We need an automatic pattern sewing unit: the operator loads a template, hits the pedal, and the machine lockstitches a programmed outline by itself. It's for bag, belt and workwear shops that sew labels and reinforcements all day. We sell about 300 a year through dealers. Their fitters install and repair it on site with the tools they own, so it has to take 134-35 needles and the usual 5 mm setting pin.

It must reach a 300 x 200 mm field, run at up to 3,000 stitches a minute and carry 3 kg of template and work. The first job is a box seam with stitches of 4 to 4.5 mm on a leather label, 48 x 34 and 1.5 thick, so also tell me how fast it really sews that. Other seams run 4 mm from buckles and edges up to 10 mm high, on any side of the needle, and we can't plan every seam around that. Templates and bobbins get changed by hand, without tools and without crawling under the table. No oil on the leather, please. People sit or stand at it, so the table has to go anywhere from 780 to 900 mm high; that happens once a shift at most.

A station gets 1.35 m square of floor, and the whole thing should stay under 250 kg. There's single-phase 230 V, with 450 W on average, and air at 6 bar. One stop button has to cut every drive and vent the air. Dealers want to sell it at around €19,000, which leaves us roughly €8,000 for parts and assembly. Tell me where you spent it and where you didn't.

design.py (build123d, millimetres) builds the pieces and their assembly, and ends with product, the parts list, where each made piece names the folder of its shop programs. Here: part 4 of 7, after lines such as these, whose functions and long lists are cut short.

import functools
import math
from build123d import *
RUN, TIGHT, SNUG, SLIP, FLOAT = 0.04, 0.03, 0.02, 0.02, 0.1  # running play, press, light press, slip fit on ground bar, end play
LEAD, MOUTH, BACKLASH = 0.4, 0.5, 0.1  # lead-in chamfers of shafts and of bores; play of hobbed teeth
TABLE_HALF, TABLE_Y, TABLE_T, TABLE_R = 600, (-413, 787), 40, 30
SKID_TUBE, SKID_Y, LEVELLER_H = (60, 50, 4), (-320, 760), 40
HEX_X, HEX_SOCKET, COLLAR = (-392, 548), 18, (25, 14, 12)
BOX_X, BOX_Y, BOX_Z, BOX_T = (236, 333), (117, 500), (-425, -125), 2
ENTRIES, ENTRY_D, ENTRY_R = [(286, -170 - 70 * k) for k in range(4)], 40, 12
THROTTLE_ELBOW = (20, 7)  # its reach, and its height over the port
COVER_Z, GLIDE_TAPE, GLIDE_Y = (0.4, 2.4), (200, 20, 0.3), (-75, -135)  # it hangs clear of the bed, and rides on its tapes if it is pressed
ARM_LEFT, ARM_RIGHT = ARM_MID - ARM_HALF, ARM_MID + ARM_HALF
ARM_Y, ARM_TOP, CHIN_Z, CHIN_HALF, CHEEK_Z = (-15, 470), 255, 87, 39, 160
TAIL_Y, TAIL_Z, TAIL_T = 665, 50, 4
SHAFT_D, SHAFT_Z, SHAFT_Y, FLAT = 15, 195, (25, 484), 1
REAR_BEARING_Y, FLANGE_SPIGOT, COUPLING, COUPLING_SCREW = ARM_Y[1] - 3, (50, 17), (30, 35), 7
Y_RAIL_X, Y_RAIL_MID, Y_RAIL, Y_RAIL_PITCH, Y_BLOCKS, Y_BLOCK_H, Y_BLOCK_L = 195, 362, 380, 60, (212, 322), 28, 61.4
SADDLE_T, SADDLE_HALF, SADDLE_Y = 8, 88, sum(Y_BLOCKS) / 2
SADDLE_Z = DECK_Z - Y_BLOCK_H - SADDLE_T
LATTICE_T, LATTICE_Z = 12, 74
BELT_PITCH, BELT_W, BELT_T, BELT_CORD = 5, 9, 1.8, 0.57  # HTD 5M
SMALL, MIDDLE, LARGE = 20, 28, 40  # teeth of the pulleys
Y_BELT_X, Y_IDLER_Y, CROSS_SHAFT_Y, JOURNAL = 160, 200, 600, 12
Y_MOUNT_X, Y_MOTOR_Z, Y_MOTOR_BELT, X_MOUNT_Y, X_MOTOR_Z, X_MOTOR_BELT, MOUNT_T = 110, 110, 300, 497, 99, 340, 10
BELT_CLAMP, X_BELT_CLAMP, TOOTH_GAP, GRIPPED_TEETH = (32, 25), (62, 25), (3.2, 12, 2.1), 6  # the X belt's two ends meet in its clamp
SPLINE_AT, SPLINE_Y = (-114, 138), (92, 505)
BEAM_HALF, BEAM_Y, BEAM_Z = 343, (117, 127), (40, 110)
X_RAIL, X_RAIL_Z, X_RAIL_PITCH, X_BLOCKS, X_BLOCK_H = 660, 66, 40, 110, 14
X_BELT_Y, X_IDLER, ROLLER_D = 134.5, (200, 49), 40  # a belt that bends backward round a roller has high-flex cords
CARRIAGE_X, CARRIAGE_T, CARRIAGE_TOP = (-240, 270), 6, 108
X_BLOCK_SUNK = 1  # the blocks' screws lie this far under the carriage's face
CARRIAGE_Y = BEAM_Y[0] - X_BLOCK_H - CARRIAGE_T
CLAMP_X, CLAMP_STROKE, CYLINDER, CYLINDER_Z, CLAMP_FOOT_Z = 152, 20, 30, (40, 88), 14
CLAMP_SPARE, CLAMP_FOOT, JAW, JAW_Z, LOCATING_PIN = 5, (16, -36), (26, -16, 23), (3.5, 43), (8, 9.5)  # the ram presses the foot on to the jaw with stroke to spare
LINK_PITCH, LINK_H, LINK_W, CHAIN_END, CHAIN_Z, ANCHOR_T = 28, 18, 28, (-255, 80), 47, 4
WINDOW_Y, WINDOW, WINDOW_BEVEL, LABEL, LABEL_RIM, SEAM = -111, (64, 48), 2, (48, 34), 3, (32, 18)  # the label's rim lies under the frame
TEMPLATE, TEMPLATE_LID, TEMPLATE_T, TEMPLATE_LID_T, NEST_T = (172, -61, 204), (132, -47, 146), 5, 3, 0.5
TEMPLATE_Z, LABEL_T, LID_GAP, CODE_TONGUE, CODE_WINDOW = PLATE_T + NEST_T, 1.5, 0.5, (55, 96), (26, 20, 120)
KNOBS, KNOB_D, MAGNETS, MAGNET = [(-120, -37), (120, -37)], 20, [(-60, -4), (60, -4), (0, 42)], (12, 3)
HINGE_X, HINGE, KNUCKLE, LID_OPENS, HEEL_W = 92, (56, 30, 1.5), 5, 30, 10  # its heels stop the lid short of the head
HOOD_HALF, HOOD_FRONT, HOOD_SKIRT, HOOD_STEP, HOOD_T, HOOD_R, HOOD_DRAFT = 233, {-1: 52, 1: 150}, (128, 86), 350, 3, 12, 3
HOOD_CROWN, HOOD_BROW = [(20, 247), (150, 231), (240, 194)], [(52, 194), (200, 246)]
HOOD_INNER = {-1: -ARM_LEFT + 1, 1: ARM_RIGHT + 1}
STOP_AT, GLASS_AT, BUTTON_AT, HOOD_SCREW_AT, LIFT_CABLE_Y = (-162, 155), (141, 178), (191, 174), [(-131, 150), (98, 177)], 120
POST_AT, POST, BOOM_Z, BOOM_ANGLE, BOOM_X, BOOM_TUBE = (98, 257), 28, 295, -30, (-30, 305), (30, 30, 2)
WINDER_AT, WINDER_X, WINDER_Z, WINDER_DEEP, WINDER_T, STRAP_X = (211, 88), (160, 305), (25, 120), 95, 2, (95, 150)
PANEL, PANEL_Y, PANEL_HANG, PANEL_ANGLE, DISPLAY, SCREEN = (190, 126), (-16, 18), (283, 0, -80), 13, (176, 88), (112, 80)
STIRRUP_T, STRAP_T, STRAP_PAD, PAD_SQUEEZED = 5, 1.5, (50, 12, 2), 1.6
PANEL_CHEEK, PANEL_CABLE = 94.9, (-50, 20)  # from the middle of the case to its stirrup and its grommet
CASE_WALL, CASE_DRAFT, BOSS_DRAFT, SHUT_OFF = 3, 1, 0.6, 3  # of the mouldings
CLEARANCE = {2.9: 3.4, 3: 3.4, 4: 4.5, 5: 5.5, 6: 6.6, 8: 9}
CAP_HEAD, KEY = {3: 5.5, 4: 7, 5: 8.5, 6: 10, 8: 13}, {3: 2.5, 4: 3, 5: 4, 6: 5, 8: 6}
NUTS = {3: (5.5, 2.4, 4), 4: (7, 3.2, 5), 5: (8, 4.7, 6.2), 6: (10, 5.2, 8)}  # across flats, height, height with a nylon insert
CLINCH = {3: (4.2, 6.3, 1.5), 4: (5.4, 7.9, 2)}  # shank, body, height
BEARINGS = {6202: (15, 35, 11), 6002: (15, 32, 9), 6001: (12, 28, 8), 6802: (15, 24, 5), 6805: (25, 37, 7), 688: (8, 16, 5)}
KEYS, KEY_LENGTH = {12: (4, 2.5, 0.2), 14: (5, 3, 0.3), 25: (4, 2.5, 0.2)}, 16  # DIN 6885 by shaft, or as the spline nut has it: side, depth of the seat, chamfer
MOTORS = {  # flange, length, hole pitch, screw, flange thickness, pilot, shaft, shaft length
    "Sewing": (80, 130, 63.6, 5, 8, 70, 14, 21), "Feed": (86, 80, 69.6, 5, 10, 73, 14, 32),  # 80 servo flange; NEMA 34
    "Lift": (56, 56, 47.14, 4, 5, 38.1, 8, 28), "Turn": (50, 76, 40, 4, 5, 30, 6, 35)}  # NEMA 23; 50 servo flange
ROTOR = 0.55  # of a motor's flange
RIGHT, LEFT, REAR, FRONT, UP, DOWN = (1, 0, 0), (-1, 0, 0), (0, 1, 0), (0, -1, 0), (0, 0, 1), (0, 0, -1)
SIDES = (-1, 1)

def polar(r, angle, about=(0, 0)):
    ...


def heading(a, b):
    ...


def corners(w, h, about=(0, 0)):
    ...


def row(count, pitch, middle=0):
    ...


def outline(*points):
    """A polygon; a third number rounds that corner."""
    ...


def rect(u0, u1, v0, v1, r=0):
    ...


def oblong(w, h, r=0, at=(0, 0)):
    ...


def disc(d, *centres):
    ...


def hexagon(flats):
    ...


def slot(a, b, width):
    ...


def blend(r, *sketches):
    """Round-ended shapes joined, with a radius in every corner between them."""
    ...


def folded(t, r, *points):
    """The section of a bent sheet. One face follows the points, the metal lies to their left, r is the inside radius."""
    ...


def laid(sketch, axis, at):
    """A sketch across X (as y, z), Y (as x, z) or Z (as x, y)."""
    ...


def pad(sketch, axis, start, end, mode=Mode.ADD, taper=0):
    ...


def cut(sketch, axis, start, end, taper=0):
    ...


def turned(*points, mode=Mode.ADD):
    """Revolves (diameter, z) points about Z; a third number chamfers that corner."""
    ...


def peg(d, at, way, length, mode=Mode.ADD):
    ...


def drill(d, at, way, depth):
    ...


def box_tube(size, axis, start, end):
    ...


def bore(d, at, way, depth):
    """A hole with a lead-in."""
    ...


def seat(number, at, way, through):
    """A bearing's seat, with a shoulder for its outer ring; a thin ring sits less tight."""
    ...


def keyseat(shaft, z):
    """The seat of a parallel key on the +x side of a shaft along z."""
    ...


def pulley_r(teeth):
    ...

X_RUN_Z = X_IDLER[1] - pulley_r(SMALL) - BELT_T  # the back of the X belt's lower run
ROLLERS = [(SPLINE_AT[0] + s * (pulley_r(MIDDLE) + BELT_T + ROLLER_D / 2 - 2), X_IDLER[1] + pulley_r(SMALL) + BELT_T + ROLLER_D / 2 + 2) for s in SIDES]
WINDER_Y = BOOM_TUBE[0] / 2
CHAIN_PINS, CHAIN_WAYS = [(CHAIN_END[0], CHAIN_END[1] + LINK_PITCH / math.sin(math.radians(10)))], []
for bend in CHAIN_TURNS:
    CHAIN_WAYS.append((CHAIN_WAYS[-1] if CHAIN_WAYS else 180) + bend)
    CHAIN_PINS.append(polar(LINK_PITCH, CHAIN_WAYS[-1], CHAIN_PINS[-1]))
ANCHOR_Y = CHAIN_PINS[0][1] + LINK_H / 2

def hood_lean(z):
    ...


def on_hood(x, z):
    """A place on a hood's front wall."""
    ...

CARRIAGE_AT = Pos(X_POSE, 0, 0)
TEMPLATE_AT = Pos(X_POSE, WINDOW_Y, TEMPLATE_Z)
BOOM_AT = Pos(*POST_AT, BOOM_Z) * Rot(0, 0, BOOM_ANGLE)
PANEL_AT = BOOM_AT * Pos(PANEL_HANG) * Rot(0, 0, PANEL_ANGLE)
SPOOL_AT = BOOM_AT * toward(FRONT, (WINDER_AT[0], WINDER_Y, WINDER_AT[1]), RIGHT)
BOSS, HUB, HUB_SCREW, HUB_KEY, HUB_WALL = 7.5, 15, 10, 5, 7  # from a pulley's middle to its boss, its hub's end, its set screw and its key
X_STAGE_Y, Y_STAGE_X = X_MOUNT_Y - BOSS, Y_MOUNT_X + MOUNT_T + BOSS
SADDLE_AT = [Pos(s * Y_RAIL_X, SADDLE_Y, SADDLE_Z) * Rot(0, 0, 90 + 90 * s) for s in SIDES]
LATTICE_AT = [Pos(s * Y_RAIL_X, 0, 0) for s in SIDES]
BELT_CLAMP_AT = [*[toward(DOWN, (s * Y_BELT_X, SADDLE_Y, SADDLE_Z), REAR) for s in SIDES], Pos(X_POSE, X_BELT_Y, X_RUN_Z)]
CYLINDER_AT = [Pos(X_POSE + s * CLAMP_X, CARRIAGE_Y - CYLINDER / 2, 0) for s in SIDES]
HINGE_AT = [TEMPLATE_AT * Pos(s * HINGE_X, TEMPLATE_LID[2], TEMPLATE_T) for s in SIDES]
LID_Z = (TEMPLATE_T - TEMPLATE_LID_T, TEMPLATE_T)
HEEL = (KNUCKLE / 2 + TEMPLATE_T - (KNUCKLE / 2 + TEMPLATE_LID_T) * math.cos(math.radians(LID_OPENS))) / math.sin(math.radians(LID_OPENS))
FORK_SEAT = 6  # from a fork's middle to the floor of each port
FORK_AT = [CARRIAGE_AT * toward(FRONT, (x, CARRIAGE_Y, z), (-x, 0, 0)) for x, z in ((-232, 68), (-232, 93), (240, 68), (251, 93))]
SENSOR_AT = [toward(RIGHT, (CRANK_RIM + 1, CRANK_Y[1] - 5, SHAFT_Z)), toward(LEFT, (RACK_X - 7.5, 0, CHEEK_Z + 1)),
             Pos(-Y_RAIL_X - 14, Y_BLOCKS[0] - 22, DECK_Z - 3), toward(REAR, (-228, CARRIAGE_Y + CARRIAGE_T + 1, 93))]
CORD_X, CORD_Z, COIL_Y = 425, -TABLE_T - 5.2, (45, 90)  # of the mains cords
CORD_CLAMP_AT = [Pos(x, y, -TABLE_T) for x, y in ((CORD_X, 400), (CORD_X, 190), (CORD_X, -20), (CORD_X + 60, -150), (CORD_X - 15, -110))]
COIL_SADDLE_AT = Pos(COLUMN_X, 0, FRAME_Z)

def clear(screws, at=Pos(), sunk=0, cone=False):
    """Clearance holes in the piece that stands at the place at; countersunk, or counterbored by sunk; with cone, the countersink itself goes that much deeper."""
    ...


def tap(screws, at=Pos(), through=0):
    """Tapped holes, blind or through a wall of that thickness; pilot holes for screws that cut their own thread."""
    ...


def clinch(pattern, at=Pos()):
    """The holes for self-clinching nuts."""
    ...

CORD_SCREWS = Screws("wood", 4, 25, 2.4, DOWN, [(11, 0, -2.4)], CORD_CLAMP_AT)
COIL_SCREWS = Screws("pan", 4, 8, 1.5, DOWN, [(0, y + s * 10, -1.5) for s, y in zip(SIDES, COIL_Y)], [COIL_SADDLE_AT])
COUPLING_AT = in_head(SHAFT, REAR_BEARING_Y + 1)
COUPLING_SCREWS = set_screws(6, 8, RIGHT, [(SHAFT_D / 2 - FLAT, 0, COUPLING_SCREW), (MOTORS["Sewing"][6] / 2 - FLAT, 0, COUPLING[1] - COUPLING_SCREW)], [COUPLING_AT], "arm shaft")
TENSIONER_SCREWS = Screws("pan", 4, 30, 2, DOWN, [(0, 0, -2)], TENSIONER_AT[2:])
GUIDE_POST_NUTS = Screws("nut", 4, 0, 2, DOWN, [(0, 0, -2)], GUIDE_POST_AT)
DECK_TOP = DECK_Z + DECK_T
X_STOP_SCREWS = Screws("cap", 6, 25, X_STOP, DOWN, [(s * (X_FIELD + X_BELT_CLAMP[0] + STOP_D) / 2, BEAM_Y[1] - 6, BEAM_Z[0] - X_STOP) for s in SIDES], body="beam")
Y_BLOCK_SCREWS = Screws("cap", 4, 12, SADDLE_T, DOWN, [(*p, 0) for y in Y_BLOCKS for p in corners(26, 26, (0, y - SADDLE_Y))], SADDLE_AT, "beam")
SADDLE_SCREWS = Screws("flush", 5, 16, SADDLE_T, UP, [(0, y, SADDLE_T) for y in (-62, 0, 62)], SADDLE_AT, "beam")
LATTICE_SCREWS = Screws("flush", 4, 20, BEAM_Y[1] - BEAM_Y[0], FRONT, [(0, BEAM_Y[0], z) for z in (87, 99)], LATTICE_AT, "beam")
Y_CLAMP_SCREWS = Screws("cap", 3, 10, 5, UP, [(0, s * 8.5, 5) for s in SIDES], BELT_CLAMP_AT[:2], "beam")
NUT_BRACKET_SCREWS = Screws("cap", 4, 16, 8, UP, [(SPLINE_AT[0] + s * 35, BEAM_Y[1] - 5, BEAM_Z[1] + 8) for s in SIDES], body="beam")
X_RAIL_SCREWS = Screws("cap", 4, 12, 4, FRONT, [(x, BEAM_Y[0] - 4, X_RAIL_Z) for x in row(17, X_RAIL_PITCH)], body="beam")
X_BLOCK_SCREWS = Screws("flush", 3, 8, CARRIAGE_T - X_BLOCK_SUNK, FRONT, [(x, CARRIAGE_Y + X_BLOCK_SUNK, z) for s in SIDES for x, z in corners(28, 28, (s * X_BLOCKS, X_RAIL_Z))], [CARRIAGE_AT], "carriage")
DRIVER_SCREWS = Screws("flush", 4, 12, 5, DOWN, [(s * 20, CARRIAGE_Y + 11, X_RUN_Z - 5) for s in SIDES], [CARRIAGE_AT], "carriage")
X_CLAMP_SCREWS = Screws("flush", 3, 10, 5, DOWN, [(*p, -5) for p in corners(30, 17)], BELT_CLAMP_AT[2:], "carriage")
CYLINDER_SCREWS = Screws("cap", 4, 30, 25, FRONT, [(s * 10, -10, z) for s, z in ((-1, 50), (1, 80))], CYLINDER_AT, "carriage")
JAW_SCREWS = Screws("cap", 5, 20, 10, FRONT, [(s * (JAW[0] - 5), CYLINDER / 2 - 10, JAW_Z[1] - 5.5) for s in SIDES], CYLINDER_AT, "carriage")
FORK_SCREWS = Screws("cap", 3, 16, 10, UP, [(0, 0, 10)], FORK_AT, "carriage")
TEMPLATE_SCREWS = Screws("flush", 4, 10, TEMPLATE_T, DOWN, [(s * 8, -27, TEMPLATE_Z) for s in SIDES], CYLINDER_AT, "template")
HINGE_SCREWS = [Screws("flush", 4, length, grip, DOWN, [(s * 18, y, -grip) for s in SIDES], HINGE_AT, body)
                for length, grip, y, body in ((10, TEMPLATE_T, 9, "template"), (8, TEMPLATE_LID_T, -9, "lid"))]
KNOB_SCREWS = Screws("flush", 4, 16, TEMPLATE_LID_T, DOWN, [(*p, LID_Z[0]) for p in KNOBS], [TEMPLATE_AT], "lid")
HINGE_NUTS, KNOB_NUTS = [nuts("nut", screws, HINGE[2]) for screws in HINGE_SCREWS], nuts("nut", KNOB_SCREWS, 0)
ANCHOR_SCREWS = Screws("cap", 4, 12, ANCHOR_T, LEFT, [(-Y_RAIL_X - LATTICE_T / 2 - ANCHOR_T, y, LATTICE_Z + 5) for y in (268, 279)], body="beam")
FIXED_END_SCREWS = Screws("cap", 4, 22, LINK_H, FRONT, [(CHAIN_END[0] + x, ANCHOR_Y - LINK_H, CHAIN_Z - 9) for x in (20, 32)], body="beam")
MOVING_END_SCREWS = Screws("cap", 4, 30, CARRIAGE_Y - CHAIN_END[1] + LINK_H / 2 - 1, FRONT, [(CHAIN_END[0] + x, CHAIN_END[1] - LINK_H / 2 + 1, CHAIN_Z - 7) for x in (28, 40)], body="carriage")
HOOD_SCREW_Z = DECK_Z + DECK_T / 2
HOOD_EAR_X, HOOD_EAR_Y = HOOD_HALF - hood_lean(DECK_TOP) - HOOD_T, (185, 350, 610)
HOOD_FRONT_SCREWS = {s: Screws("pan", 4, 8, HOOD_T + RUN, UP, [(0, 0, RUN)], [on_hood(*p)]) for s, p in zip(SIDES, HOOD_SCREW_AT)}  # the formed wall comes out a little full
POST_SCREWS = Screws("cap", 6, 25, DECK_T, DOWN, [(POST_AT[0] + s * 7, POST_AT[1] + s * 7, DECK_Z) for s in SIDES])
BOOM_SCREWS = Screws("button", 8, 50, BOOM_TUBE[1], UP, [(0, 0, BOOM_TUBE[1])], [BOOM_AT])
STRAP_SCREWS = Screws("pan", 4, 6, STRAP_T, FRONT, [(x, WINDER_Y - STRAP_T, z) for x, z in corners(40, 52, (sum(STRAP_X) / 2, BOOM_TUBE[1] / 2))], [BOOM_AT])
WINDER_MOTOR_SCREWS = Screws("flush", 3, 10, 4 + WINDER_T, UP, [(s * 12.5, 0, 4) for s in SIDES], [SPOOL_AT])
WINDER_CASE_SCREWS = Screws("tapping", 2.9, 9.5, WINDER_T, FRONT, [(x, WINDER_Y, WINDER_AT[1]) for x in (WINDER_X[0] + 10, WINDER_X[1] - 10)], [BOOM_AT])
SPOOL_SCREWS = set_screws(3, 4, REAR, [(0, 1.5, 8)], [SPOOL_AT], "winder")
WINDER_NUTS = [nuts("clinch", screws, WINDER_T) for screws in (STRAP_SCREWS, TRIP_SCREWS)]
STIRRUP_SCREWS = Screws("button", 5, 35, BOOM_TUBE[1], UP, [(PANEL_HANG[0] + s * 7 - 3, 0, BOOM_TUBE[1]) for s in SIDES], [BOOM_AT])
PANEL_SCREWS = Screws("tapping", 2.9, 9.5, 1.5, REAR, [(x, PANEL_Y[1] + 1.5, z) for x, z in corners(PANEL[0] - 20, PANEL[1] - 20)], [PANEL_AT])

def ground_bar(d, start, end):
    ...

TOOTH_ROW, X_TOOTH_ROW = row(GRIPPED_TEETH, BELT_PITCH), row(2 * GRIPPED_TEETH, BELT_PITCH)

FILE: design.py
def make_saddle():
    belt, (width, length, depth) = Y_RAIL_X - Y_BELT_X, TOOTH_GAP
    half = [(belt + 14, BELT_CLAMP[0] / 2), (20, BELT_CLAMP[0] / 2), (20, SADDLE_HALF), (-20, SADDLE_HALF)]
    with BuildPart() as saddle:
        pad(outline(*[(x, s * y, 4.5) for s in SIDES for x, y in half[::s]]), "Z", 0, SADDLE_T)
        for y in TOOTH_ROW:
            cut(oblong(length, width, 1.5, (belt, y)), "Z", 0, depth)
        clear(Y_BLOCK_SCREWS, SADDLE_AT[0])
        clear(SADDLE_SCREWS, SADDLE_AT[0])
        tap(Y_CLAMP_SCREWS, SADDLE_AT[0], SADDLE_T)
    return saddle.part


def make_lattice_arm():
    low, top, span = LATTICE_Z, SADDLE_Z, (-LATTICE_T / 2, LATTICE_T / 2)
    with BuildPart() as arm:
        pad(outline((BEAM_Y[1], low), (288, low, 8), (345, top - 12, 4), (345, top), (190, top), (BEAM_Y[1], BEAM_Z[1] - 2)), "X", *span)
        for window in (((146, 84), (182, 84), (146, 108)), ((160, 110), (198, 84), (198, 121)), ((208, 84), (250, 84), (208, 114)),
                       ((214, 121), (260, 88), (260, 121)), ((274, 121), (274, 88), (292, 88), (328, 116), (318, 121))):
            cut(outline(*[(*p, 3) for p in window]), "X", *span)
        tap(SADDLE_SCREWS, LATTICE_AT[0])
        tap(LATTICE_SCREWS, LATTICE_AT[0])
        tap(ANCHOR_SCREWS, LATTICE_AT[0], LATTICE_T)
    return arm.part


CHANNEL = BELT_T - 0.2  # a clamp squeezes the belt's back


def belt_clamp(size, height):
    pad(oblong(*size), "Z", 0, height)
    cut(oblong(size[0], BELT_W + 1), "Z", 0, CHANNEL)


def make_y_belt_clamp():
    with BuildPart() as clamp:
        belt_clamp(BELT_CLAMP, Y_CLAMP_SCREWS.grip)
        clear(Y_CLAMP_SCREWS, BELT_CLAMP_AT[0])
    return clamp.part


def make_x_belt_clamp():
    width, length, depth = TOOTH_GAP
    with BuildPart() as clamp:
        belt_clamp(X_BELT_CLAMP, 7)
        tap(X_CLAMP_SCREWS, BELT_CLAMP_AT[2], 7)
        for x in X_TOOTH_ROW:
            cut(oblong(width, length, 1.5, (x, 0)), "Z", 0, CHANNEL + depth)
    return clamp.part


def beam_section():
    (front, rear), (low, top), z = BEAM_Y, BEAM_Z, X_RAIL_Z
    return [(rear, low), (rear, top), (front - 4, top), (front - 4, top - 5), (front, top - 5), (front, z + 15), (front - 2, z + 15), (front - 2, z + 12.5),
            (front, z + 12.5), (front, z - 12), (front - 2, z - 12), (front - 2, low)]


def make_beam():
    with BuildPart() as beam:
        pad(outline(*beam_section()), "X", -BEAM_HALF, BEAM_HALF)
        cut(disc(6, *ROLLERS, *[(s * X_IDLER[0], X_IDLER[1]) for s in SIDES]), "Y", BEAM_Y[0] - 2, BEAM_Y[1])
        cut(disc(8, (SENSOR_AT[3].position.X, SENSOR_AT[3].position.Z)), "Y", *BEAM_Y)
        tap(X_STOP_SCREWS)
        tap(X_RAIL_SCREWS, through=10)
        tap(NUT_BRACKET_SCREWS)
        clear(LATTICE_SCREWS)
    return beam.part


def make_nut_bracket():
    (x, z), low = SPLINE_AT, BEAM_Z[1]
    half = [(41, low), (41, low + 8), (25, low + 8, 5), (25, z + 23, 8)]
    with BuildPart() as bracket:
        pad(outline(*[(x + s * p[0], *p[1:]) for s in SIDES for p in half[::s]]), "Y", BEAM_Y[1] - 12, BEAM_Y[1])
        seat(6805, (x, BEAM_Y[1], z), FRONT, 12)
        clear(NUT_BRACKET_SCREWS)
    return bracket.part


def carriage_section():
    front, back, top = CARRIAGE_Y, CARRIAGE_Y + CARRIAGE_T, CARRIAGE_TOP
    return [(front, X_RUN_Z), (front + 16, X_RUN_Z), (front + 16, 43), (back, 43), (back, top - 4), (front + 14, top - 4), (front + 14, top), (front, top)]


HOSE_CLIPS = [(-190, 98), (-60, 98), (60, 98), (190, 98)]


def make_carriage():
    with BuildPart() as carriage:
        pad(outline(*carriage_section()), "X", *CARRIAGE_X)
        cut(disc(4.5, *HOSE_CLIPS, (250, 50)), "Y", CARRIAGE_Y, CARRIAGE_Y + CARRIAGE_T)
        clear(X_BLOCK_SCREWS, CARRIAGE_AT, X_BLOCK_SUNK, cone=True)
        tap(DRIVER_SCREWS, CARRIAGE_AT, 12)
        tap(JAW_SCREWS, CARRIAGE_AT, 16)
        for screws in (CYLINDER_SCREWS, MOVING_END_SCREWS, FORK_SCREWS):
            tap(screws, CARRIAGE_AT, CARRIAGE_T)
    return carriage.part


def make_belt_driver():
    with BuildPart() as driver:
        pad(rect(-X_BELT_CLAMP[0] / 2, X_BELT_CLAMP[0] / 2, CARRIAGE_Y + 2, X_BELT_Y + 13, 3), "Z", X_RUN_Z - 5, X_RUN_Z)
        clear(DRIVER_SCREWS, CARRIAGE_AT)
        clear(X_CLAMP_SCREWS, CARRIAGE_AT)
    return driver.part


def make_chain_anchor():
    side = -Y_RAIL_X - LATTICE_T / 2
    with BuildPart() as anchor:
        pad(folded(ANCHOR_T, ANCHOR_T, (CHAIN_END[0] + 12, ANCHOR_Y), (side, ANCHOR_Y), (side, 286)), "Z", CHAIN_Z - LINK_W / 2, LATTICE_Z + 10)
        clear(ANCHOR_SCREWS)
        tap(FIXED_END_SCREWS, through=ANCHOR_T)
    return anchor.part


def make_clamp_jaw():
    """The template's foot slides in over its ledge and up to its back; the ram's pin goes through both."""
    (half, front, rear), face, ledge, way = JAW, CYLINDER / 2, TEMPLATE_Z + TEMPLATE_T, CLAMP_FOOT[0] + 2 * FLOAT
    cheek = face - JAW_SCREWS.grip
    with BuildPart() as jaw:
        pad(outline((front, JAW_Z[0]), (rear, JAW_Z[0]), (rear, X_RUN_Z), (face, X_RUN_Z), (face, JAW_Z[1]), (cheek, JAW_Z[1]), (cheek, ledge), (front, ledge)), "X", -half, half)
        cut(rect(-way, way, ledge, JAW_Z[1]), "Y", cheek, face)
        cut(rect(-half, half, ledge, CLAMP_FOOT_Z + 1), "Y", cheek, face)
        cut(disc(LOCATING_PIN[0] + SLIP), "Z", JAW_Z[0], ledge)
        clear(JAW_SCREWS, CYLINDER_AT[0])
    return jaw.part


def make_clamp_foot():
    (half, front), rear, low = CLAMP_FOOT, CYLINDER / 2 - 2 * FLOAT, TEMPLATE_Z + TEMPLATE_T
    with BuildPart() as foot:
        pad(rect(-half, half, front, rear, 3), "Z", low, CLAMP_FOOT_Z)
        chamfer(foot.edges().group_by(Axis.Z)[0], MOUTH)
        bore(LOCATING_PIN[0] + SLIP, (0, 0, CLAMP_FOOT_Z), DOWN, CLAMP_FOOT_Z - low)
        tap(TEMPLATE_SCREWS, CYLINDER_AT[0], CLAMP_FOOT_Z - low)
    return foot.part


def lid_outline(gap):
    """The lid with its heels, round the tongue that carries the code plate."""
    (half, front, hinge), (tongue, tip) = TEMPLATE_LID, CODE_TONGUE
    heel, rear, notch = hinge + HEEL + gap, hinge - LID_GAP / 2 + gap, tongue + LID_GAP - gap
    side = [(half + gap, front - gap, 6 + gap), (half + gap, heel, 2.1 + gap), (half - HEEL_W - gap, heel, 2.1 + gap), (half - HEEL_W - gap, rear, 2.6 - gap),
            (notch, rear, 4 + gap), (notch, tip - LID_GAP + gap, 4 - gap)]
    return outline(*side, *[(-x, y, r) for x, y, r in side[::-1]])


def code_window():
    return oblong(*CODE_WINDOW[:2], 2.5, (0, CODE_WINDOW[2]))


def make_template():
    half, front, rear = TEMPLATE
    inner, step = CLAMP_X - JAW[0] - 3, CYLINDER_AT[0].position.Y + JAW[1] - 1 - WINDOW_Y
    side = [(half, front, 20), (half, step, 4), (inner, step, 3), (inner, rear, 10)]
    with BuildPart() as plate:
        pad(outline(*side, *[(-x, y, r) for x, y, r in side[::-1]]), "Z", 0, TEMPLATE_T)
        cut(lid_outline(LID_GAP), "Z", 0, TEMPLATE_T)
        cut(code_window(), "Z", 0, TEMPLATE_T)
        clear(TEMPLATE_SCREWS, TEMPLATE_AT)
        clear(HINGE_SCREWS[0], TEMPLATE_AT)
    return plate.part


def make_template_floor():
    """It carries the work over the slide plate, and draws the lid's magnets."""
    half, front, _ = TEMPLATE
    with BuildPart() as floor:
        pad(rect(1 - half, half - 1, front + 1, TEMPLATE_LID[2] + HINGE[1] / 2, 19), "Z", -NEST_T, 0)
        cut(oblong(SEAM[0] + 8, SEAM[1] + 8, 2), "Z", -NEST_T, 0)
        cut(code_window(), "Z", -NEST_T, 0)
        cut(disc(9, *[tuple(place.position - TEMPLATE_AT.position)[:2] for place in HINGE_SCREWS[0].places]), "Z", -NEST_T, 0)
    return floor.part


def make_template_lid():
    with BuildPart() as lid:
        pad(lid_outline(0), "Z", *LID_Z)
        cut(oblong(*WINDOW, 7), "Z", *LID_Z)
        chamfer(lid.faces().sort_by(Axis.Z)[-1].inner_wires()[0].edges(), WINDOW_BEVEL)
        cut(disc(MAGNET[0] + FLOAT, *MAGNETS), "Z", *LID_Z)
        clear(KNOB_SCREWS, TEMPLATE_AT)
        clear(HINGE_SCREWS[1], TEMPLATE_AT)
    return lid.part


def make_label_nest():
    """A rubber facing that grips the work."""
    half, front, _ = TEMPLATE_LID
    with BuildPart() as nest:
        pad(rect(2 - half, half - 2, front + 2, CODE_TONGUE[1] - 3, 6), "Z", 0, NEST_T)
        cut(oblong(LABEL[0] + 0.4, LABEL[1] + 0.4, 0.4), "Z", 0, NEST_T)
    return nest.part


def make_label_frame():
    """Under the lid, it presses the label's rim."""
    span = LID_Z[0] - NEST_T, LID_Z[0]
    with BuildPart() as frame:
        pad(oblong(WINDOW[0] + 20, WINDOW[1] + 18, 8), "Z", *span)
        cut(oblong(LABEL[0] - 2 * LABEL_RIM, LABEL[1] - 2 * LABEL_RIM, 0.5), "Z", *span)
    return frame.part


def make_code_plate():
    y = CODE_WINDOW[2]
    with BuildPart() as plate:
        pad(oblong(100, 36, 2, (0, y)), "Z", 0, NEST_T)
        cut(code_window(), "Z", 0, NEST_T)
        cut(disc(4.5, (-26, y - 11), (26, y - 11)), "Z", 0, NEST_T)
    return plate.part


# ---------------------------------------------------------------- hoods

@functools.cache
def hood_body(side, inset, low, inner):
    """A hood's solid form, inset from its skin: a crowned roof, a sloping brow, leaning walls and round edges."""
    lean = lambda z: hood_lean(z) + inset / math.cos(math.radians(HOOD_DRAFT))
    crown = Edge.make_three_point_arc(*HOOD_CROWN)
    slope, high, front = heading(*HOOD_BROW), ARM_TOP + 20, HOOD_FRONT[side]
    brow = polar(inset, slope - 90, HOOD_BROW[0])
    with BuildPart() as body:
        pad(outline((side * inner, low), (side * (HOOD_HALF - lean(low)), low), (side * (HOOD_HALF - lean(high)), high), (side * inner, high)), "Y", 0, TAIL_Y + 10)
        pad(outline((front + lean(low), low), (TAIL_Y - lean(low), low), (TAIL_Y - lean(high), high), (front + lean(high), high)), "X", -300, 300, Mode.INTERSECT)
        pad(disc(2 * (crown.radius - inset), (side * crown.arc_center.X, crown.arc_center.Y)), "Y", 0, TAIL_Y + 10, Mode.INTERSECT)
        cut(outline(polar(-30, slope, brow), polar(300, slope, brow), (0, 2 * high)), "X", -300, 300)
        brink = [e for e in body.edges() if e.geom_type == GeomType.ELLIPSE and abs((e @ 0).Y - (e @ 1).Y) > 20]
        fillet([e for e in body.edges() if e not in brink and e.center().Z > low + 1 and abs(e.center().X) > inner + 1], HOOD_R - inset)
    return body.part


def hood(side):
    with BuildPart() as shell:
        add(hood_body(side, 0, HOOD_SKIRT[1], HOOD_INNER[side]))
        add(hood_body(side, HOOD_T, HOOD_SKIRT[1] - 5, HOOD_INNER[side] - 5), mode=Mode.SUBTRACT)
        cut(outline((0, 0), (HOOD_STEP, 0), (HOOD_STEP, HOOD_SKIRT[0], 10), (0, HOOD_SKIRT[0])), "X", -300, 300)
        cut(disc(5, *[(y, HOOD_SCREW_Z) for y in HOOD_EAR_Y]), "X", side * 200, side * 300)
        extrude(HOOD_FRONT_SCREWS[side].places[0] * disc(5), amount=6, both=True, mode=Mode.SUBTRACT)
    return shell.part


CABLE_NOTCH = (-75, -45, LIFT_CABLE_Y - 9, LIFT_CABLE_Y + 9)


def make_left_hood():
    with BuildPart() as shell:
        add(hood(-1))
        cut(rect(*CABLE_NOTCH, 8), "Z", DECK_TOP, ARM_TOP)
        extrude(on_hood(*STOP_AT) * disc(22.5), amount=6, both=True, mode=Mode.SUBTRACT)  # 22 mm panel button
    return shell.part


POST_SLOT = (ARM_RIGHT - 8, POST_AT[0] + POST / 2 + 2, POST_AT[1] - POST / 2 - 2, POST_AT[1] + POST / 2 + 10)  # open toward the arm, so the hood draws off past post and cables


def make_right_hood():
    with BuildPart() as shell:
        add(hood(1))
        for d, at in ((36.5, GLASS_AT), (19.5, BUTTON_AT)):
            extrude(on_hood(*at) * disc(d), amount=18, both=True, mode=Mode.SUBTRACT)
        cut(rect(*POST_SLOT, 5), "Z", 200, 300)
    return shell.part


# ---------------------------------------------------------------- boom, winder and panel

def make_post():
    with BuildPart() as post:
        pad(oblong(POST, POST, 2), "Z", DECK_TOP, BOOM_Z)
        tap(POST_SCREWS, Pos(*POST_AT, 0))
        tap(BOOM_SCREWS, Pos(*POST_AT, 0))
    return post.part


BOOM_TUBE_AT = BOOM_AT * Pos(0, 0, BOOM_TUBE[1] / 2)


def make_boom():
    with BuildPart() as boom:
        box_tube(BOOM_TUBE, "X", *BOOM_X)
        clear(BOOM_SCREWS, BOOM_TUBE_AT)
        clear(STIRRUP_SCREWS, BOOM_TUBE_AT)
    return boom.part


def make_winder_strap():
    back, front, top = WINDER_Y, -WINDER_Y - PAD_SQUEEZED, BOOM_TUBE[1]
    with BuildPart() as strap:
        pad(folded(STRAP_T, STRAP_T, (back, -18), (back, -0.2), (front, -0.2), (front, top + 0.2), (back, top + 0.2), (back, top + 18)), "X", *STRAP_X)
        clear(STRAP_SCREWS, BOOM_AT)
    return strap.part


def make_winder_plate():
    (low, top), left, right, span = WINDER_Z, STRAP_X[0] - 3, WINDER_X[1], (WINDER_Y, WINDER_Y + WINDER_T)
    with BuildPart() as plate:
        pad(outline((left, -18, 4), (STRAP_X[1] + 3, -18, 4), (STRAP_X[1] + 3, low, 3), (right, low, 8), (right, top, 8), (WINDER_X[0], top), (12, top + 10, 4), (12, 88, 4), (left, 88, 3)), "Y", *span)
        cut(disc(13.5, WINDER_AT), "Y", *span)
        cut(disc(3.5, (34, 121)), "Y", *span)  # thread eye
        for screws in (WINDER_MOTOR_SCREWS, WINDER_CASE_SCREWS, TENSIONER_SCREWS, GUIDE_POST_NUTS):
            clear(screws, BOOM_AT)
        for pattern in WINDER_NUTS:
            clinch(pattern, BOOM_AT)
    return plate.part


def make_winder_case():
    (left, right), (low, top), rim, t = WINDER_X, WINDER_Z, WINDER_Y + WINDER_T, CASE_WALL
    back, z = rim + WINDER_DEEP, WINDER_AT[1]
    with BuildPart() as case:
        loft([laid(rect(left, right, low, top, 8), "Y", rim), laid(rect(left + 2, right - 2, low + 44, top - 8, 8), "Y", back)])
        chamfer(case.edges().group_by(Axis.Y)[-1], 2)
        with BuildPart(mode=Mode.SUBTRACT) as room:
            loft([laid(rect(left + t, right - t, low + t, top - t, 5), "Y", rim),
                  laid(rect(left + 2 + t, right - 2 - t, low + 43 + t, top - 8 - t, 5), "Y", back - t)])
            fillet(room.edges().group_by(Axis.Y)[-1], t / 2)
        for wall, s in ((left, 1), (right, -1)):
            x = wall + 10 * s
            loft([laid(disc(boss, (x, z)) + rect(*sorted((wall + 2.5 * s, x)), z - rib / 2, z + rib / 2), "Y", y) for y, boss, rib in ((back - t, 7.8, 3.4), (rim, 5.9, 1.5))])
            cut(disc(5, (x, z)), "Y", back, back - 46, BOSS_DRAFT)
        cut(disc(7, (left + 22, z)), "Y", back - t, back)  # for the cable
        cut(disc(8, (rim + 18, 100)), "X", right - t - 1, right)  # lets the motor's heat out
        tap(WINDER_CASE_SCREWS, BOOM_AT)
    return case.part


def make_winder_bezel():
    with BuildPart() as bezel:
        turned((13.5, 0), (58, 0), (58, 4, 1.5), (13.5, 4))
        clear(WINDER_MOTOR_SCREWS, SPOOL_AT)
    return bezel.part


def make_winder_spindle():
    with BuildPart() as spindle:
        turned((4.05, 5), (12, 5), (12, 11), (38, 11), (38, 14), (5.9, 14), (5.9, 21.2), (4, 21.2), (4, 22.8), (5.9, 22.8), (5.9, 28, 1), (0, 28), (0, 12), (4.05, 12))
        tap(SPOOL_SCREWS, SPOOL_AT)
    return spindle.part


def make_trip_lever():  # fixed, as the control times the filling
    with BuildPart() as lever:
        pad(blend(3, slot((0, 0), (-22, 28), 7), disc(12)), "Z", 0, 2)
        cut(disc(CLEARANCE[4]), "Z", 0, 2)
    return lever.part


def make_panel_stirrup():
    half, top = PANEL_CHEEK + STIRRUP_T, -PANEL_HANG[2]
    with BuildPart() as stirrup:
        pad(folded(STIRRUP_T, 6, (half, -14), (half, top), (-half, top), (-half, -14)), "Y", -12, 12)
        cut(disc(CLEARANCE[5]), "X", -half, half)
        tap(STIRRUP_SCREWS, PANEL_AT, STIRRUP_T)
    return stirrup.part


def display_window():
    with BuildPart() as window:
        pad(oblong(DISPLAY[0] - 8, DISPLAY[1] - 8, 2), "Y", PANEL_Y[0] + CASE_WALL, PANEL_Y[0] + CASE_WALL + 2)
    return window.part


def make_panel_case():
    (w, h), (front, back), t = PANEL, PANEL_Y, CASE_WALL
    with BuildPart() as case:
        pad(oblong(w, h, 10), "Y", back, front, taper=BOSS_DRAFT)
        chamfer(case.edges().group_by(Axis.Y)[0], 2.5)
        with BuildPart(mode=Mode.SUBTRACT) as room:
            pad(oblong(w - 2 * t, h - 2 * t, 7), "Y", back, front + t, taper=BOSS_DRAFT)
            fillet(room.edges().group_by(Axis.Y)[0], t / 2)
        pad(oblong(DISPLAY[0] + 4.6, DISPLAY[1] + 4.6, 4), "Y", front + t, front + t + 2)
        cut(oblong(DISPLAY[0] + 0.6, DISPLAY[1] + 0.6, 2), "Y", front, front + t, CASE_DRAFT)
        add(display_window(), mode=Mode.SUBTRACT)
        for boss, root in zip(corners(w - 20, h - 20), corners(w - 9, h - 9)):
            pad(disc(6, boss) + slot(boss, root, 2), "Y", front + t, back, taper=BOSS_DRAFT)
        for s in SIDES:
            pad(oblong(9, 11, 0, (s * (w / 2 - 5.5), 0)), "Y", front + t, 5.5, taper=BOSS_DRAFT)
            for y in (0, -8):
                drill(6, (s * w / 2, y, 0), (-s, 0, 0), 8.5)
        tap(PANEL_SCREWS, PANEL_AT)
    return case.part


def make_panel_back():
    with BuildPart() as back:
        pad(oblong(PANEL[0] - 1, PANEL[1] - 1, 9.5), "Y", PANEL_Y[1], PANEL_Y[1] + 1.5)
        cut(disc(11, PANEL_CABLE), "Y", PANEL_Y[1], PANEL_Y[1] + 1.5)
        clear(PANEL_SCREWS, PANEL_AT)
    return back.part


# ---------------------------------------------------------------- standard parts

@functools.cache
def make_screw(kind, d, length):
    head, socket, key = {"cap": (CAP_HEAD.get(d), d, KEY.get(d)), "button": (1.9 * d, 0.55 * d, 0.62 * d), "flush": (2.24 * d, 0, 0.62 * d), "set": (d, 0, d / 2),
                         "pan": (2 * d - 0.4 * (d == 3), 0.78 * d, 0), "tapping": (5.5, 2.4, 0), "wood": (2 * d, 0, 0)}[kind]
    crown = {"cap": [(head, socket, d / 10), (head, 0), (d, 0)], "set": [(d, 0)], "button": [(0.85 * d, socket), (0.9 * head, 0.22 * d), (head, 0.08 * d), (head, 0), (d, 0)],
             **dict.fromkeys(("flush", "wood"), [(head, 0), (d, (d - head) / 2)]), **dict.fromkeys(("pan", "tapping"), [(0.62 * head, socket), (head, 0.45 * socket), (head, 0), (d, 0)])}[kind]
    tip = [(d, d - length), (0.5, -length)] if kind in ("wood", "tapping") else [(d, -length, d / 10)]
    with BuildPart() as screw:
        turned((0, socket), *crown, *tip, (0, -length))
        for recess in [hexagon(key)] if key else [oblong(d, d / 5), oblong(d / 5, d)]:
            cut(recess, "Z", socket - 0.4 * d, socket)
    return screw.part


def sleeve(outside, bore, length):
    with BuildPart() as ring:
        turned((bore, 0), (outside, 0), (outside, length), (bore, length))
    return ring.part


def make_bush(outside, inside, length):
    with BuildPart() as bush:
        turned(*[(d, z, LEAD) for d, z in ((inside, 0), (outside, 0), (outside, length), (inside, length))])
    return bush.part


def make_dowel(d, length):
    with BuildPart() as dowel:
        turned((0, 0), (d, 0, d / 10), (d, length, d / 10), (0, length))
    return dowel.part


def make_key(shaft):
    side, _, edge = KEYS[shaft]
    with BuildPart() as key:
        with BuildSketch():
            SlotOverall(KEY_LENGTH, side)
        extrude(amount=side)
        chamfer(key.faces().sort_by(Axis.Z)[0].edges() + key.faces().sort_by(Axis.Z)[-1].edges(), edge)
    return key.part


def make_eyelet():
    with BuildPart() as eyelet:
        turned((2.5, -4, MOUTH), (5, -4), (5, 0), (8, 0), (8, 2, 1), (2.5, 2, 1))
    return eyelet.part


def make_thread_guide():
    with BuildPart() as post:
        add(make_stud_part(7, 12, 4, 7))
        cut(disc(2.5, (0, 7)), "X", -4, 4)
    return post.part


@functools.cache
def make_bearing(number, ring):
    bore, outside, width = BEARINGS[number]
    race = bore + 0.32 * (outside - bore)
    return sleeve(race, bore, width) if ring == "inner" else sleeve(outside, race + RUN, width)


def make_nut(d, flats, height):
    with BuildPart() as nut:
        pad(hexagon(flats), "Z", 0, height)
        cut(disc(d), "Z", 0, height)
    return nut.part


@functools.cache
def make_standard_nut(kind, d):
    flats, height, with_insert = NUTS[d]
    with BuildPart() as nut:
        if kind == "clinch":
            shank, body, high = CLINCH[d]
            turned((d, -0.9), (shank, -0.9), (shank, 0), (body, 0), (body, high), (d, high))
        else:
            add(make_nut(d, flats, d / 2 if kind == "thin" else height))
        if kind == "nylon":
            turned((d, height), (0.94 * flats, height), (0.8 * flats, with_insert), (d, with_insert))
    return nut.part


def make_collar():
    with BuildPart() as collar:
        add(sleeve(*COLLAR))
        drill(6, (0, 0, COLLAR[2] / 2), RIGHT, COLLAR[0])
    return collar.part


def make_gland():
    with BuildPart() as gland:
        turned((0, -8), (16, -8), (16, 0), (15, 0), (15, 7), (18, 7), (18, 23, 2.5), (0, 23))
        for span in ((0, 3.5), (7, 17)):
            pad(hexagon(19), "Z", *span)
        cut(disc(9), "Z", -8, 23)
    return gland.part


def make_cord_clamp():
    with BuildPart() as clamp:
        pad(rect(0, 17, -5, 5), "Z", -CORD_SCREWS.grip, 0)
        for d, mode in ((10.4, Mode.ADD), (8, Mode.SUBTRACT)):
            pad(disc(d, (0, CORD_Z + TABLE_T)), "Y", -5, 5, mode)
        clear(CORD_SCREWS, CORD_CLAMP_AT[0])
    return clamp.part

def make_coil_saddle():
    (front, rear), t = COIL_Y, COIL_SCREWS.grip
    with BuildPart() as saddle:
        pad(folded(t, t, (rear + 16, 0), (rear, 0), (rear, -18), (front, -18), (front, 0), (front - 16, 0)), "X", -6, 6)
        clear(COIL_SCREWS, COIL_SADDLE_AT)
    return saddle.part


def make_cable_entry():
    with BuildPart() as entry:
        add(make_grommet(ENTRY_D, ENTRY_D - 6, BOX_T))
        pad(disc(ENTRY_D), "Z", -BOX_T, 0)
        cut(disc(7.4, *[polar(ENTRY_R, 45 * k) for k in range(8)]), "Z", -BOX_T, 0)  # a membrane in each hole grips its cable
    return entry.part


def make_knurled_nut():
    with BuildPart() as nut:
        turned((4, 0), (8, 0), (8, 5.2), (16, 5.2), (16, 9.2), (4, 9.2))
    return nut.part


def make_clip():
    with BuildPart() as clip:
        turned((5, 0), (11, 0), (11, 0.7), (5, 0.7))
        cut(rect(0, 6, -2, 2), "Z", 0, 0.7)
    return clip.part


def make_standoff(d, length):
    with BuildPart() as standoff:
        pad(hexagon(NUTS[d][0]), "Z", 0, length)
        pad(disc(d), "Z", -2 * d, 0)
        cut(disc(d), "Z", length - 7, length)
    return standoff.part


def make_stud_part(d, length, thread, reach):
    """A round part on a threaded stud: a buffer, a knurled knob, a thread clamp."""
    with BuildPart() as part:
        turned((0, -reach), (thread, -reach), (thread, 0), (d, 0), (d, length, d / 12), (0, length))
    return part.part


def make_tube_plug(size):
    w, h, wall = size
    with BuildPart() as plug:
        pad(oblong(w, h, 2 * wall), "Z", 0, 3)
        pad(oblong(w - 2 * wall + 0.05, h - 2 * wall + 0.05, wall), "Z", -10, 0)  # tight in the tube
        cut(oblong(w - 2 * wall - 4, h - 2 * wall - 4, 1), "Z", -10, 0)
    return plug.part


def make_levelling_foot():
    with BuildPart() as foot:
        turned((0, 0), (70, 0), (70, 10), (30, 18), (10, 18), (10, 62), (0, 62))
        pad(hexagon(17), "Z", LEVELLER_H - 16, LEVELLER_H - 8)  # its lock nut
    return foot.part


def make_grommet(hole, bore, sheet):
    rim = 2 * hole - bore
    with BuildPart() as grommet:
        turned((bore, -sheet - 2), (rim, -sheet - 2), (rim, -sheet), (hole, -sheet), (hole, 0), (rim, 0), (rim, 2), (bore, 2))
    return grommet.part


def make_fitting():
    with BuildPart() as fitting:
        turned((2.5, -4), (5, -4), (5, 0), (8, 0), (8, 12), (9, 12), (9, 14), (4.2, 14), (4.2, 3), (2.5, 3))
    return fitting.part


def make_throttle():
    """Air goes in freely and leaves past the needle, which sets the speed of the hook cover's swing."""
    reach, height = THROTTLE_ELBOW
    with BuildPart() as throttle:
        turned((0, -4), (5, -4), (5, 0), (9.6, 0), (9.6, 13), (5, 13), (5, 24, MOUTH), (0, 24))
        pad(hexagon(8), "Z", 13, 16)
        peg(9, (0, 0, height), RIGHT, reach)
        drill(2.5, (0, 0, -4), UP, height + 6)
        drill(2, (0, 0, height), RIGHT, reach)
        drill(4.2, (reach, 0, height), LEFT, 11)
    return throttle.part


def make_hose_clip():
    with BuildPart() as clip:
        turned((0, 0), (4.5, 0), (4.5, -CARRIAGE_T), (5.2, -CARRIAGE_T), (4, -CARRIAGE_T - 0.8), (0, -CARRIAGE_T - 0.8))
        cut(oblong(1.5, 6), "Z", -CARRIAGE_T - 1, -0.5)
        pad(oblong(20, 6), "Z", 0, 7)
        cut(oblong(17, 6), "Z", 1, 6)
    return clip.part


def make_strap_pad():
    back = -WINDER_Y - PAD_SQUEEZED
    with BuildPart() as rubber:
        pad(oblong(*STRAP_PAD[:2], 0, (sum(STRAP_X) / 2, 0)), "Y", back, back + STRAP_PAD[2])
    return rubber.part


def make_glide_tape():
    with BuildPart() as tape:
        pad(oblong(*GLIDE_TAPE[:2]), "Z", -GLIDE_TAPE[2], 0)
    return tape.part


def make_ball_knob():
    with BuildPart() as knob:
        with Locations((0, 0, KNOB_D / 2 - 1)):
            Sphere(KNOB_D / 2)
        cut(disc(KNOB_D), "Z", -2, 0)
        cut(disc(4), "Z", 0, 12)
    return knob.part


def make_lid_hinge(moving):
    (length, width, leaf), axis, side = HINGE, (0, KNUCKLE / 2), -1 if moving else 1
    knuckles = [(-length / 4, length / 4)] if moving else [(s * (length / 4 + FLOAT), s * length / 2) for s in SIDES]
    with BuildPart() as hinge:
        pad(outline((-length / 2, side * 3), (length / 2, side * 3), (length / 2, side * width / 2, 4), (-length / 2, side * width / 2, 4)), "Z", 0, leaf)
        for span in knuckles:
            pad(disc(KNUCKLE, axis), "X", *span)
            pad(outline((0, 0), (side * 3, 0), (side * 3, leaf), (0, leaf)), "X", *span)
        pad(disc(KNUCKLE / 2 + RUN * moving, axis), "X", -length / 2, length / 2, Mode.SUBTRACT if moving else Mode.ADD)
        clear(HINGE_NUTS[moving], HINGE_AT[0])
    return hinge.part


def make_locating_pin():
    d, length = LOCATING_PIN
    with BuildPart() as pin:
        turned((0, -length), (d - 3, -length), (d, 2 - length), (d, 0), (5, 0), (5, 4.5), (0, 4.5))
    return pin.part


def make_hose_fork():
    with BuildPart() as fork:
        pad(oblong(9, 14, 3), "Z", 0, FORK_SCREWS.grip)
        for y, way in ((0, LEFT), (-4.6, RIGHT), (4.6, RIGHT)):
            peg(9, (0, y, 5), way, 16)
            for d, start in ((4, FORK_SEAT), (4.2, FORK_SEAT + 6)):  # seal and collet, then the mouth
                drill(d, Vector(0, y, 5) + Vector(way) * start, way, 10)
        clear(FORK_SCREWS, FORK_AT[0])
    return fork.part


def make_fork_plug():
    with BuildPart() as plug:
        turned((0, 0), (4, 0, LEAD), (4, 14), (5, 14), (5, 24, LEAD), (0, 24))
    return plug.part


# ---------------------------------------------------------------- bought drive parts

@functools.cache
def make_stator(size):
    side, length, pitch, screw, flange, pilot, shaft, _ = MOTORS[size]
    with BuildPart() as case:
        pad(oblong(side, side, 4), "Z", -length, 0)
        for p in corners(side, side):
            cut(oblong(*[side - pitch + 2 * screw + 1] * 2, screw, p), "Z", -length, -flange)
        for z in (-flange - 8, 12 - length):  # seams of the end bells
            cut(oblong(side + 2, side + 2) - oblong(side - 1, side - 1), "Z", z, z + 1)
        pad(disc(pilot - RUN), "Z", 0, 2)
        cut(disc(shaft + RUN), "Z", 4 - length, 2)
        cut(disc(ROTOR * side + 0.6), "Z", 11 - length, -flange - 6)
        cut(disc(CLEARANCE[screw], *corners(pitch, pitch)), "Z", -flange, 0)
        if size == "Turn":  # encoder plug and power plug
            pad(rect(side / 2, side / 2 + 22, 2, 20, 2), "Z", 2 - length, 20 - length)
            pad(rect(side / 2, side / 2 + 12, 0, 18, 2), "Z", 24 - length, 52 - length)
    return case.part


@functools.cache
def make_rotor(size):
    side, length, _, _, flange, _, shaft, reach = MOTORS[size]
    with BuildPart() as rotor:
        turned((0, 4 + FLOAT - length), (shaft, 4 + FLOAT - length), (shaft, reach, LEAD), (0, reach))
        pad(disc(ROTOR * side), "Z", 11 + FLOAT - length, -flange - 6 - FLOAT)
        if size == "Feed":
            keyseat(shaft, MOUNT_T + BOSS + HUB_KEY)
        else:
            cut(rect(shaft / 2 - (FLAT if shaft > 10 else 0.5), shaft, -shaft, shaft), "Z", 4, reach)
    return rotor.part


def toothed(teeth):
    r = pulley_r(teeth)
    groove = lambda a: [polar(r - depth, a + math.degrees(across / r)) for across, depth in ((-1.7, 0), (-1, 2.1), (1, 2.1), (1.7, 0))]
    return outline(*[p for k in range(teeth) for p in groove(360 * (k + 0.5) / teeth)])


def flanged_rim(teeth, flange=5):
    pad(toothed(teeth), "Z", -5.5, 5.5)
    for z in (-6.5, 5.5):
        pad(disc(2 * pulley_r(teeth) + flange), "Z", z, z + 1)


@functools.cache
def make_pulley(teeth, shaft):
    side, sunk, _ = KEYS[shaft]
    with BuildPart() as pulley:
        flanged_rim(teeth)
        pad(disc(shaft + 3.6), "Z", -BOSS, 0)
        pad(disc(shaft + 2 * HUB_WALL), "Z", 6, HUB)
        bore(shaft + SLIP, (0, 0, -BOSS), UP, BOSS + HUB)
        cut(rect(0, shaft / 2 + side - sunk + 0.4, -(side + SLIP) / 2, (side + SLIP) / 2), "Z", -BOSS, HUB)
        drill(4, (0, 0, HUB_SCREW), RIGHT, shaft / 2 + HUB_WALL)
    return pulley.part


def make_shaft_pulley(flanged):
    with BuildPart() as pulley:
        if flanged:
            flanged_rim(MIDDLE)
            pad(disc(32), "Z", -15, 0)
        else:
            pad(toothed(MIDDLE), "Z", -15, 15)
        pad(disc(20), "Z", -16, 0)
        bore(SHAFT_D + SLIP, (0, 0, -16), UP, 31)
        drill(6, (0, 0, -10), RIGHT, 25)
    return pulley.part


def make_coupling():
    (d, length), near, far = COUPLING, SHAFT_D + SLIP, MOTORS["Sewing"][6] + SLIP
    with BuildPart() as coupling:
        turned((near, 0, MOUTH), (d, 0, LEAD), (d, 11), (d - 1, 11), (d - 1, length - 11), (d, length - 11), (d, length, LEAD), (far, length, MOUTH), (far, length / 2 - 1), (near, length / 2 - 1))
        tap(COUPLING_SCREWS, COUPLING_AT)
    return coupling.part


def make_idler_stud():
    with BuildPart() as stud:
        turned((0, -BOSS - 8), (6, -BOSS - 8), (6, -BOSS), (14, -BOSS), (14, -6.6), (10, -6.6), (10, 6.6), (14, 6.6), (14, 8), (0, 8))
        cut(hexagon(5), "Z", 4, 8)
    return stud.part


def make_idler_wheel():
    with BuildPart() as wheel:
        flanged_rim(SMALL, 3)
        cut(disc(10 + RUN), "Z", -6.5, 6.5)
    return wheel.part


def make_belt(*wheels):
    """A belt round wheels (u, v, radius), anticlockwise; a roller on its back has a negative radius. Teeth."""
    with BuildPart() as belt:
        for grown, mode in ((BELT_T, Mode.ADD), (0, Mode.SUBTRACT)):
            rims = [(w[:2], w[2] - BELT_T * (w[2] < 0) + grown) for w in wheels]
            leave = [heading(a, b) - math.degrees(math.acos((r - s) / math.dist(a, b))) for (a, r), (b, s) in zip(rims, rims[1:] + rims[:1])]
            with BuildSketch():
                with BuildLine():
                    for k, (centre, r) in enumerate(rims):
                        wrap = (leave[k] - leave[k - 1]) % 360 - 360 * (r < 0)
                        Line(polar(rims[k - 1][1], leave[k - 1], rims[k - 1][0]), polar(r, leave[k - 1], centre))
                        ThreePointArc(*[polar(r, leave[k - 1] + wrap * f, centre) for f in (0, 0.5, 1)])
                make_face()
            extrude(amount=BELT_W / 2, both=True, mode=mode)
    return belt.part


def make_bevel_gear(teeth, mate, width, back, hub, bore, screw):
    """A straight bevel gear of module 1. The cones' apex is the origin, the hub ends at z = -back, and a tooth stands screw[2] of a pitch round from x."""
    cone = math.atan2(teeth, mate)
    toe = 1 - width * 2 * math.sin(cone) / teeth
    heel = lambda h, f=1: (f * (teeth / 2 + h * math.cos(cone)), f * (h * math.sin(cone) - mate / 2))
    flank = [(-1.4, -0.85), (0, -0.68), (1, -0.25), (1, 0.25), (0, 0.68), (-1.4, 0.85)]
    tooth = Solid.make_loft([Wire.make_polygon([(heel(h, f)[0], f * w, heel(h, f)[1]) for h, w in flank]) for f in (0.99, toe + 0.01)], ruled=True)
    (r, z), (toe_r, toe_z) = heel(-1.25), heel(-1.25, toe)
    with BuildPart() as gear:
        turned((bore + SLIP, -back), (bore + 2.5, -back), (bore + 2.5, 1 - back), (hub, 1 - back), (hub, z - 1), (2 * r, z - 1), (2 * r, z), (2 * toe_r, toe_z), (bore + SLIP, toe_z))
        add([Rot(0, 0, 360 * (k + screw[2]) / teeth) * tooth for k in range(teeth)])
        drill(screw[0], (0, 0, screw[1] - back), RIGHT, hub)
    return gear.part


RAILS = {"Y": (Y_RAIL, 15, 15, 5.3, row(7, Y_RAIL_PITCH)), "X": (X_RAIL, 24, 8.5, 4.5, row(17, X_RAIL_PITCH))}  # length, width, height, counterbore, holes
BLOCKS = {"Y": (Y_BLOCK_L, 39.4, 34, 4.3, Y_BLOCK_H, 26, 4, 5), "X": (60.4, 45.6, 40, 3.4, X_BLOCK_H, 28, 3, 3.6)}  # length, steel, width, gap, top, holes, thread, depth


def rail_section(axis, play):
    w, h = RAILS[axis][1] / 2 + play, RAILS[axis][2] + play
    half = [(w, 0), (w, 0.45 * h), (w - 1.5, 0.58 * h), (w - 1.5, 0.68 * h), (w, 0.8 * h), (w, h)]
    return outline(*half, *[(-u, v) for u, v in half[::-1]])


def make_guide_rail(axis):
    length, _, height, sunk, places = RAILS[axis]
    with BuildPart() as rail:
        pad(rail_section(axis, 0), "X", -length / 2, length / 2)
        cut(disc(4.5, *[(x, 0) for x in places]), "Z", 0, height)
        cut(disc(7.5, *[(x, 0) for x in places]), "Z", height - sunk, height)
    return rail.part


def make_guide_block(axis):
    length, steel, width, gap, top, pitch, thread, depth = BLOCKS[axis]
    with BuildPart() as block:
        pad(oblong(steel, width), "Z", gap, top)
        pad(oblong(length, width - 1), "Z", gap, top - 1)
        cut(rail_section(axis, RUN), "X", -length, length)
        cut(disc(thread, *corners(pitch, pitch)), "Z", top - depth, top)
    return block.part


def spline_section(play):
    return disc(15 + play) - disc(3 - play, (0, 7.5), (0, -7.5))


def make_spline_shaft():
    length, start, end = SPLINE_Y[1] - SPLINE_Y[0], BEARINGS[6001][2], X_STAGE_Y - HUB - SPLINE_Y[0]
    with BuildPart() as shaft:
        ground_bar(JOURNAL, 0, length)
        keyseat(JOURNAL, end + HUB - HUB_KEY)
        pad(spline_section(0), "Z", start, end)
    return shaft.part


def make_spline_nut():
    with BuildPart() as nut:
        pad(disc(BEARINGS[6805][0]), "Z", -BOSS - 7, HUB)
        pad(disc(28.6), "Z", -BOSS - 12, -BOSS - 7)
        cut(spline_section(RUN), "Z", -30, 30)
        keyseat(BEARINGS[6805][0], HUB_KEY)
    return nut.part


def make_cylinder_body():
    low, top = CYLINDER_Z
    with BuildPart() as body:
        pad(oblong(CYLINDER, CYLINDER, 2), "Z", low, top)
        cut(disc(16, (0, -4)), "Z", low + 14 - CLAMP_SPARE, low + 20 + CLAMP_STROKE)
        cut(disc(8 + RUN, (0, -4)), "Z", low, low + 14)
        cut(disc(6 + RUN, (0, 9)), "Z", low, top - 4)
        clear(CYLINDER_SCREWS, CYLINDER_AT[0], 5)
        for s in SIDES:
            cut(disc(5, (-4, 58), (-4, 70)), "X", s * 10, s * CYLINDER / 2)
    return body.part


def make_cylinder_ram():
    with BuildPart() as ram:
        pad(oblong(CYLINDER, CYLINDER - 2, 2), "Z", CLAMP_FOOT_Z, CLAMP_FOOT_Z + 5.5)
        pad(disc(8, (0, -4)), "Z", CLAMP_FOOT_Z, CYLINDER_Z[0] + 14)
        pad(disc(16 - RUN, (0, -4)), "Z", CYLINDER_Z[0] + 14, CYLINDER_Z[0] + 20)
        pad(disc(6, (0, 9)), "Z", CLAMP_FOOT_Z, CYLINDER_Z[0] + 22)
        cut(disc(5), "Z", CLAMP_FOOT_Z, CLAMP_FOOT_Z + 5.5)
    return ram.part


def chain_cheeks(start, end, inner):
    """The side plates of an energy chain link: the inner ones carry the pins, the outer ones the holes."""
    with BuildPart() as cheeks:
        for s in SIDES:
            face = s * (LINK_W / 2 - (2.1 if inner else 0))
            pad(slot((start, 0), (end, 0), LINK_H), "Z", face, face - s * 1.9)
            pad(disc(6 if inner else 6.2, (start, 0)), "Z", s * (LINK_W / 2 - 3), s * LINK_W / 2, Mode.ADD if inner else Mode.SUBTRACT)
    return cheeks.part


@functools.cache
def make_chain_link():
    middle = LINK_PITCH / 2
    with BuildPart() as piece:
        pad(oblong(7, LINK_H, 0, (middle, 0)), "Z", -LINK_W / 2, LINK_W / 2)
        cut(oblong(7, LINK_H - 4, 0, (middle, 0)), "Z", 4 - LINK_W / 2, LINK_W / 2 - 4)
        add(chain_cheeks(0, 8, True))
        add(chain_cheeks(LINK_PITCH, LINK_PITCH - 8, False))
    return piece.part


def make_chain_end(moving):
    screws, at = (MOVING_END_SCREWS, CHAIN_PINS[-1]) if moving else (FIXED_END_SCREWS, CHAIN_PINS[0])
    with BuildPart() as end:
        pad(rect(10.5, 14, -LINK_H / 2, LINK_H / 2), "Z", -LINK_W / 2, LINK_W / 2)
        cut(rect(10, 14, 2 - LINK_H / 2, LINK_H / 2 - 2), "Z", 4 - LINK_W / 2, LINK_W / 2 - 4)
        add(chain_cheeks(0, 4, moving))
        pad(rect(14, 46 if moving else 38, -LINK_H / 2, screws.grip - LINK_H / 2 + moving), "Z", -LINK_W / 2, -4 + 3 * moving)
        clear(screws, Pos(*at, CHAIN_Z), moving)
    return end.part
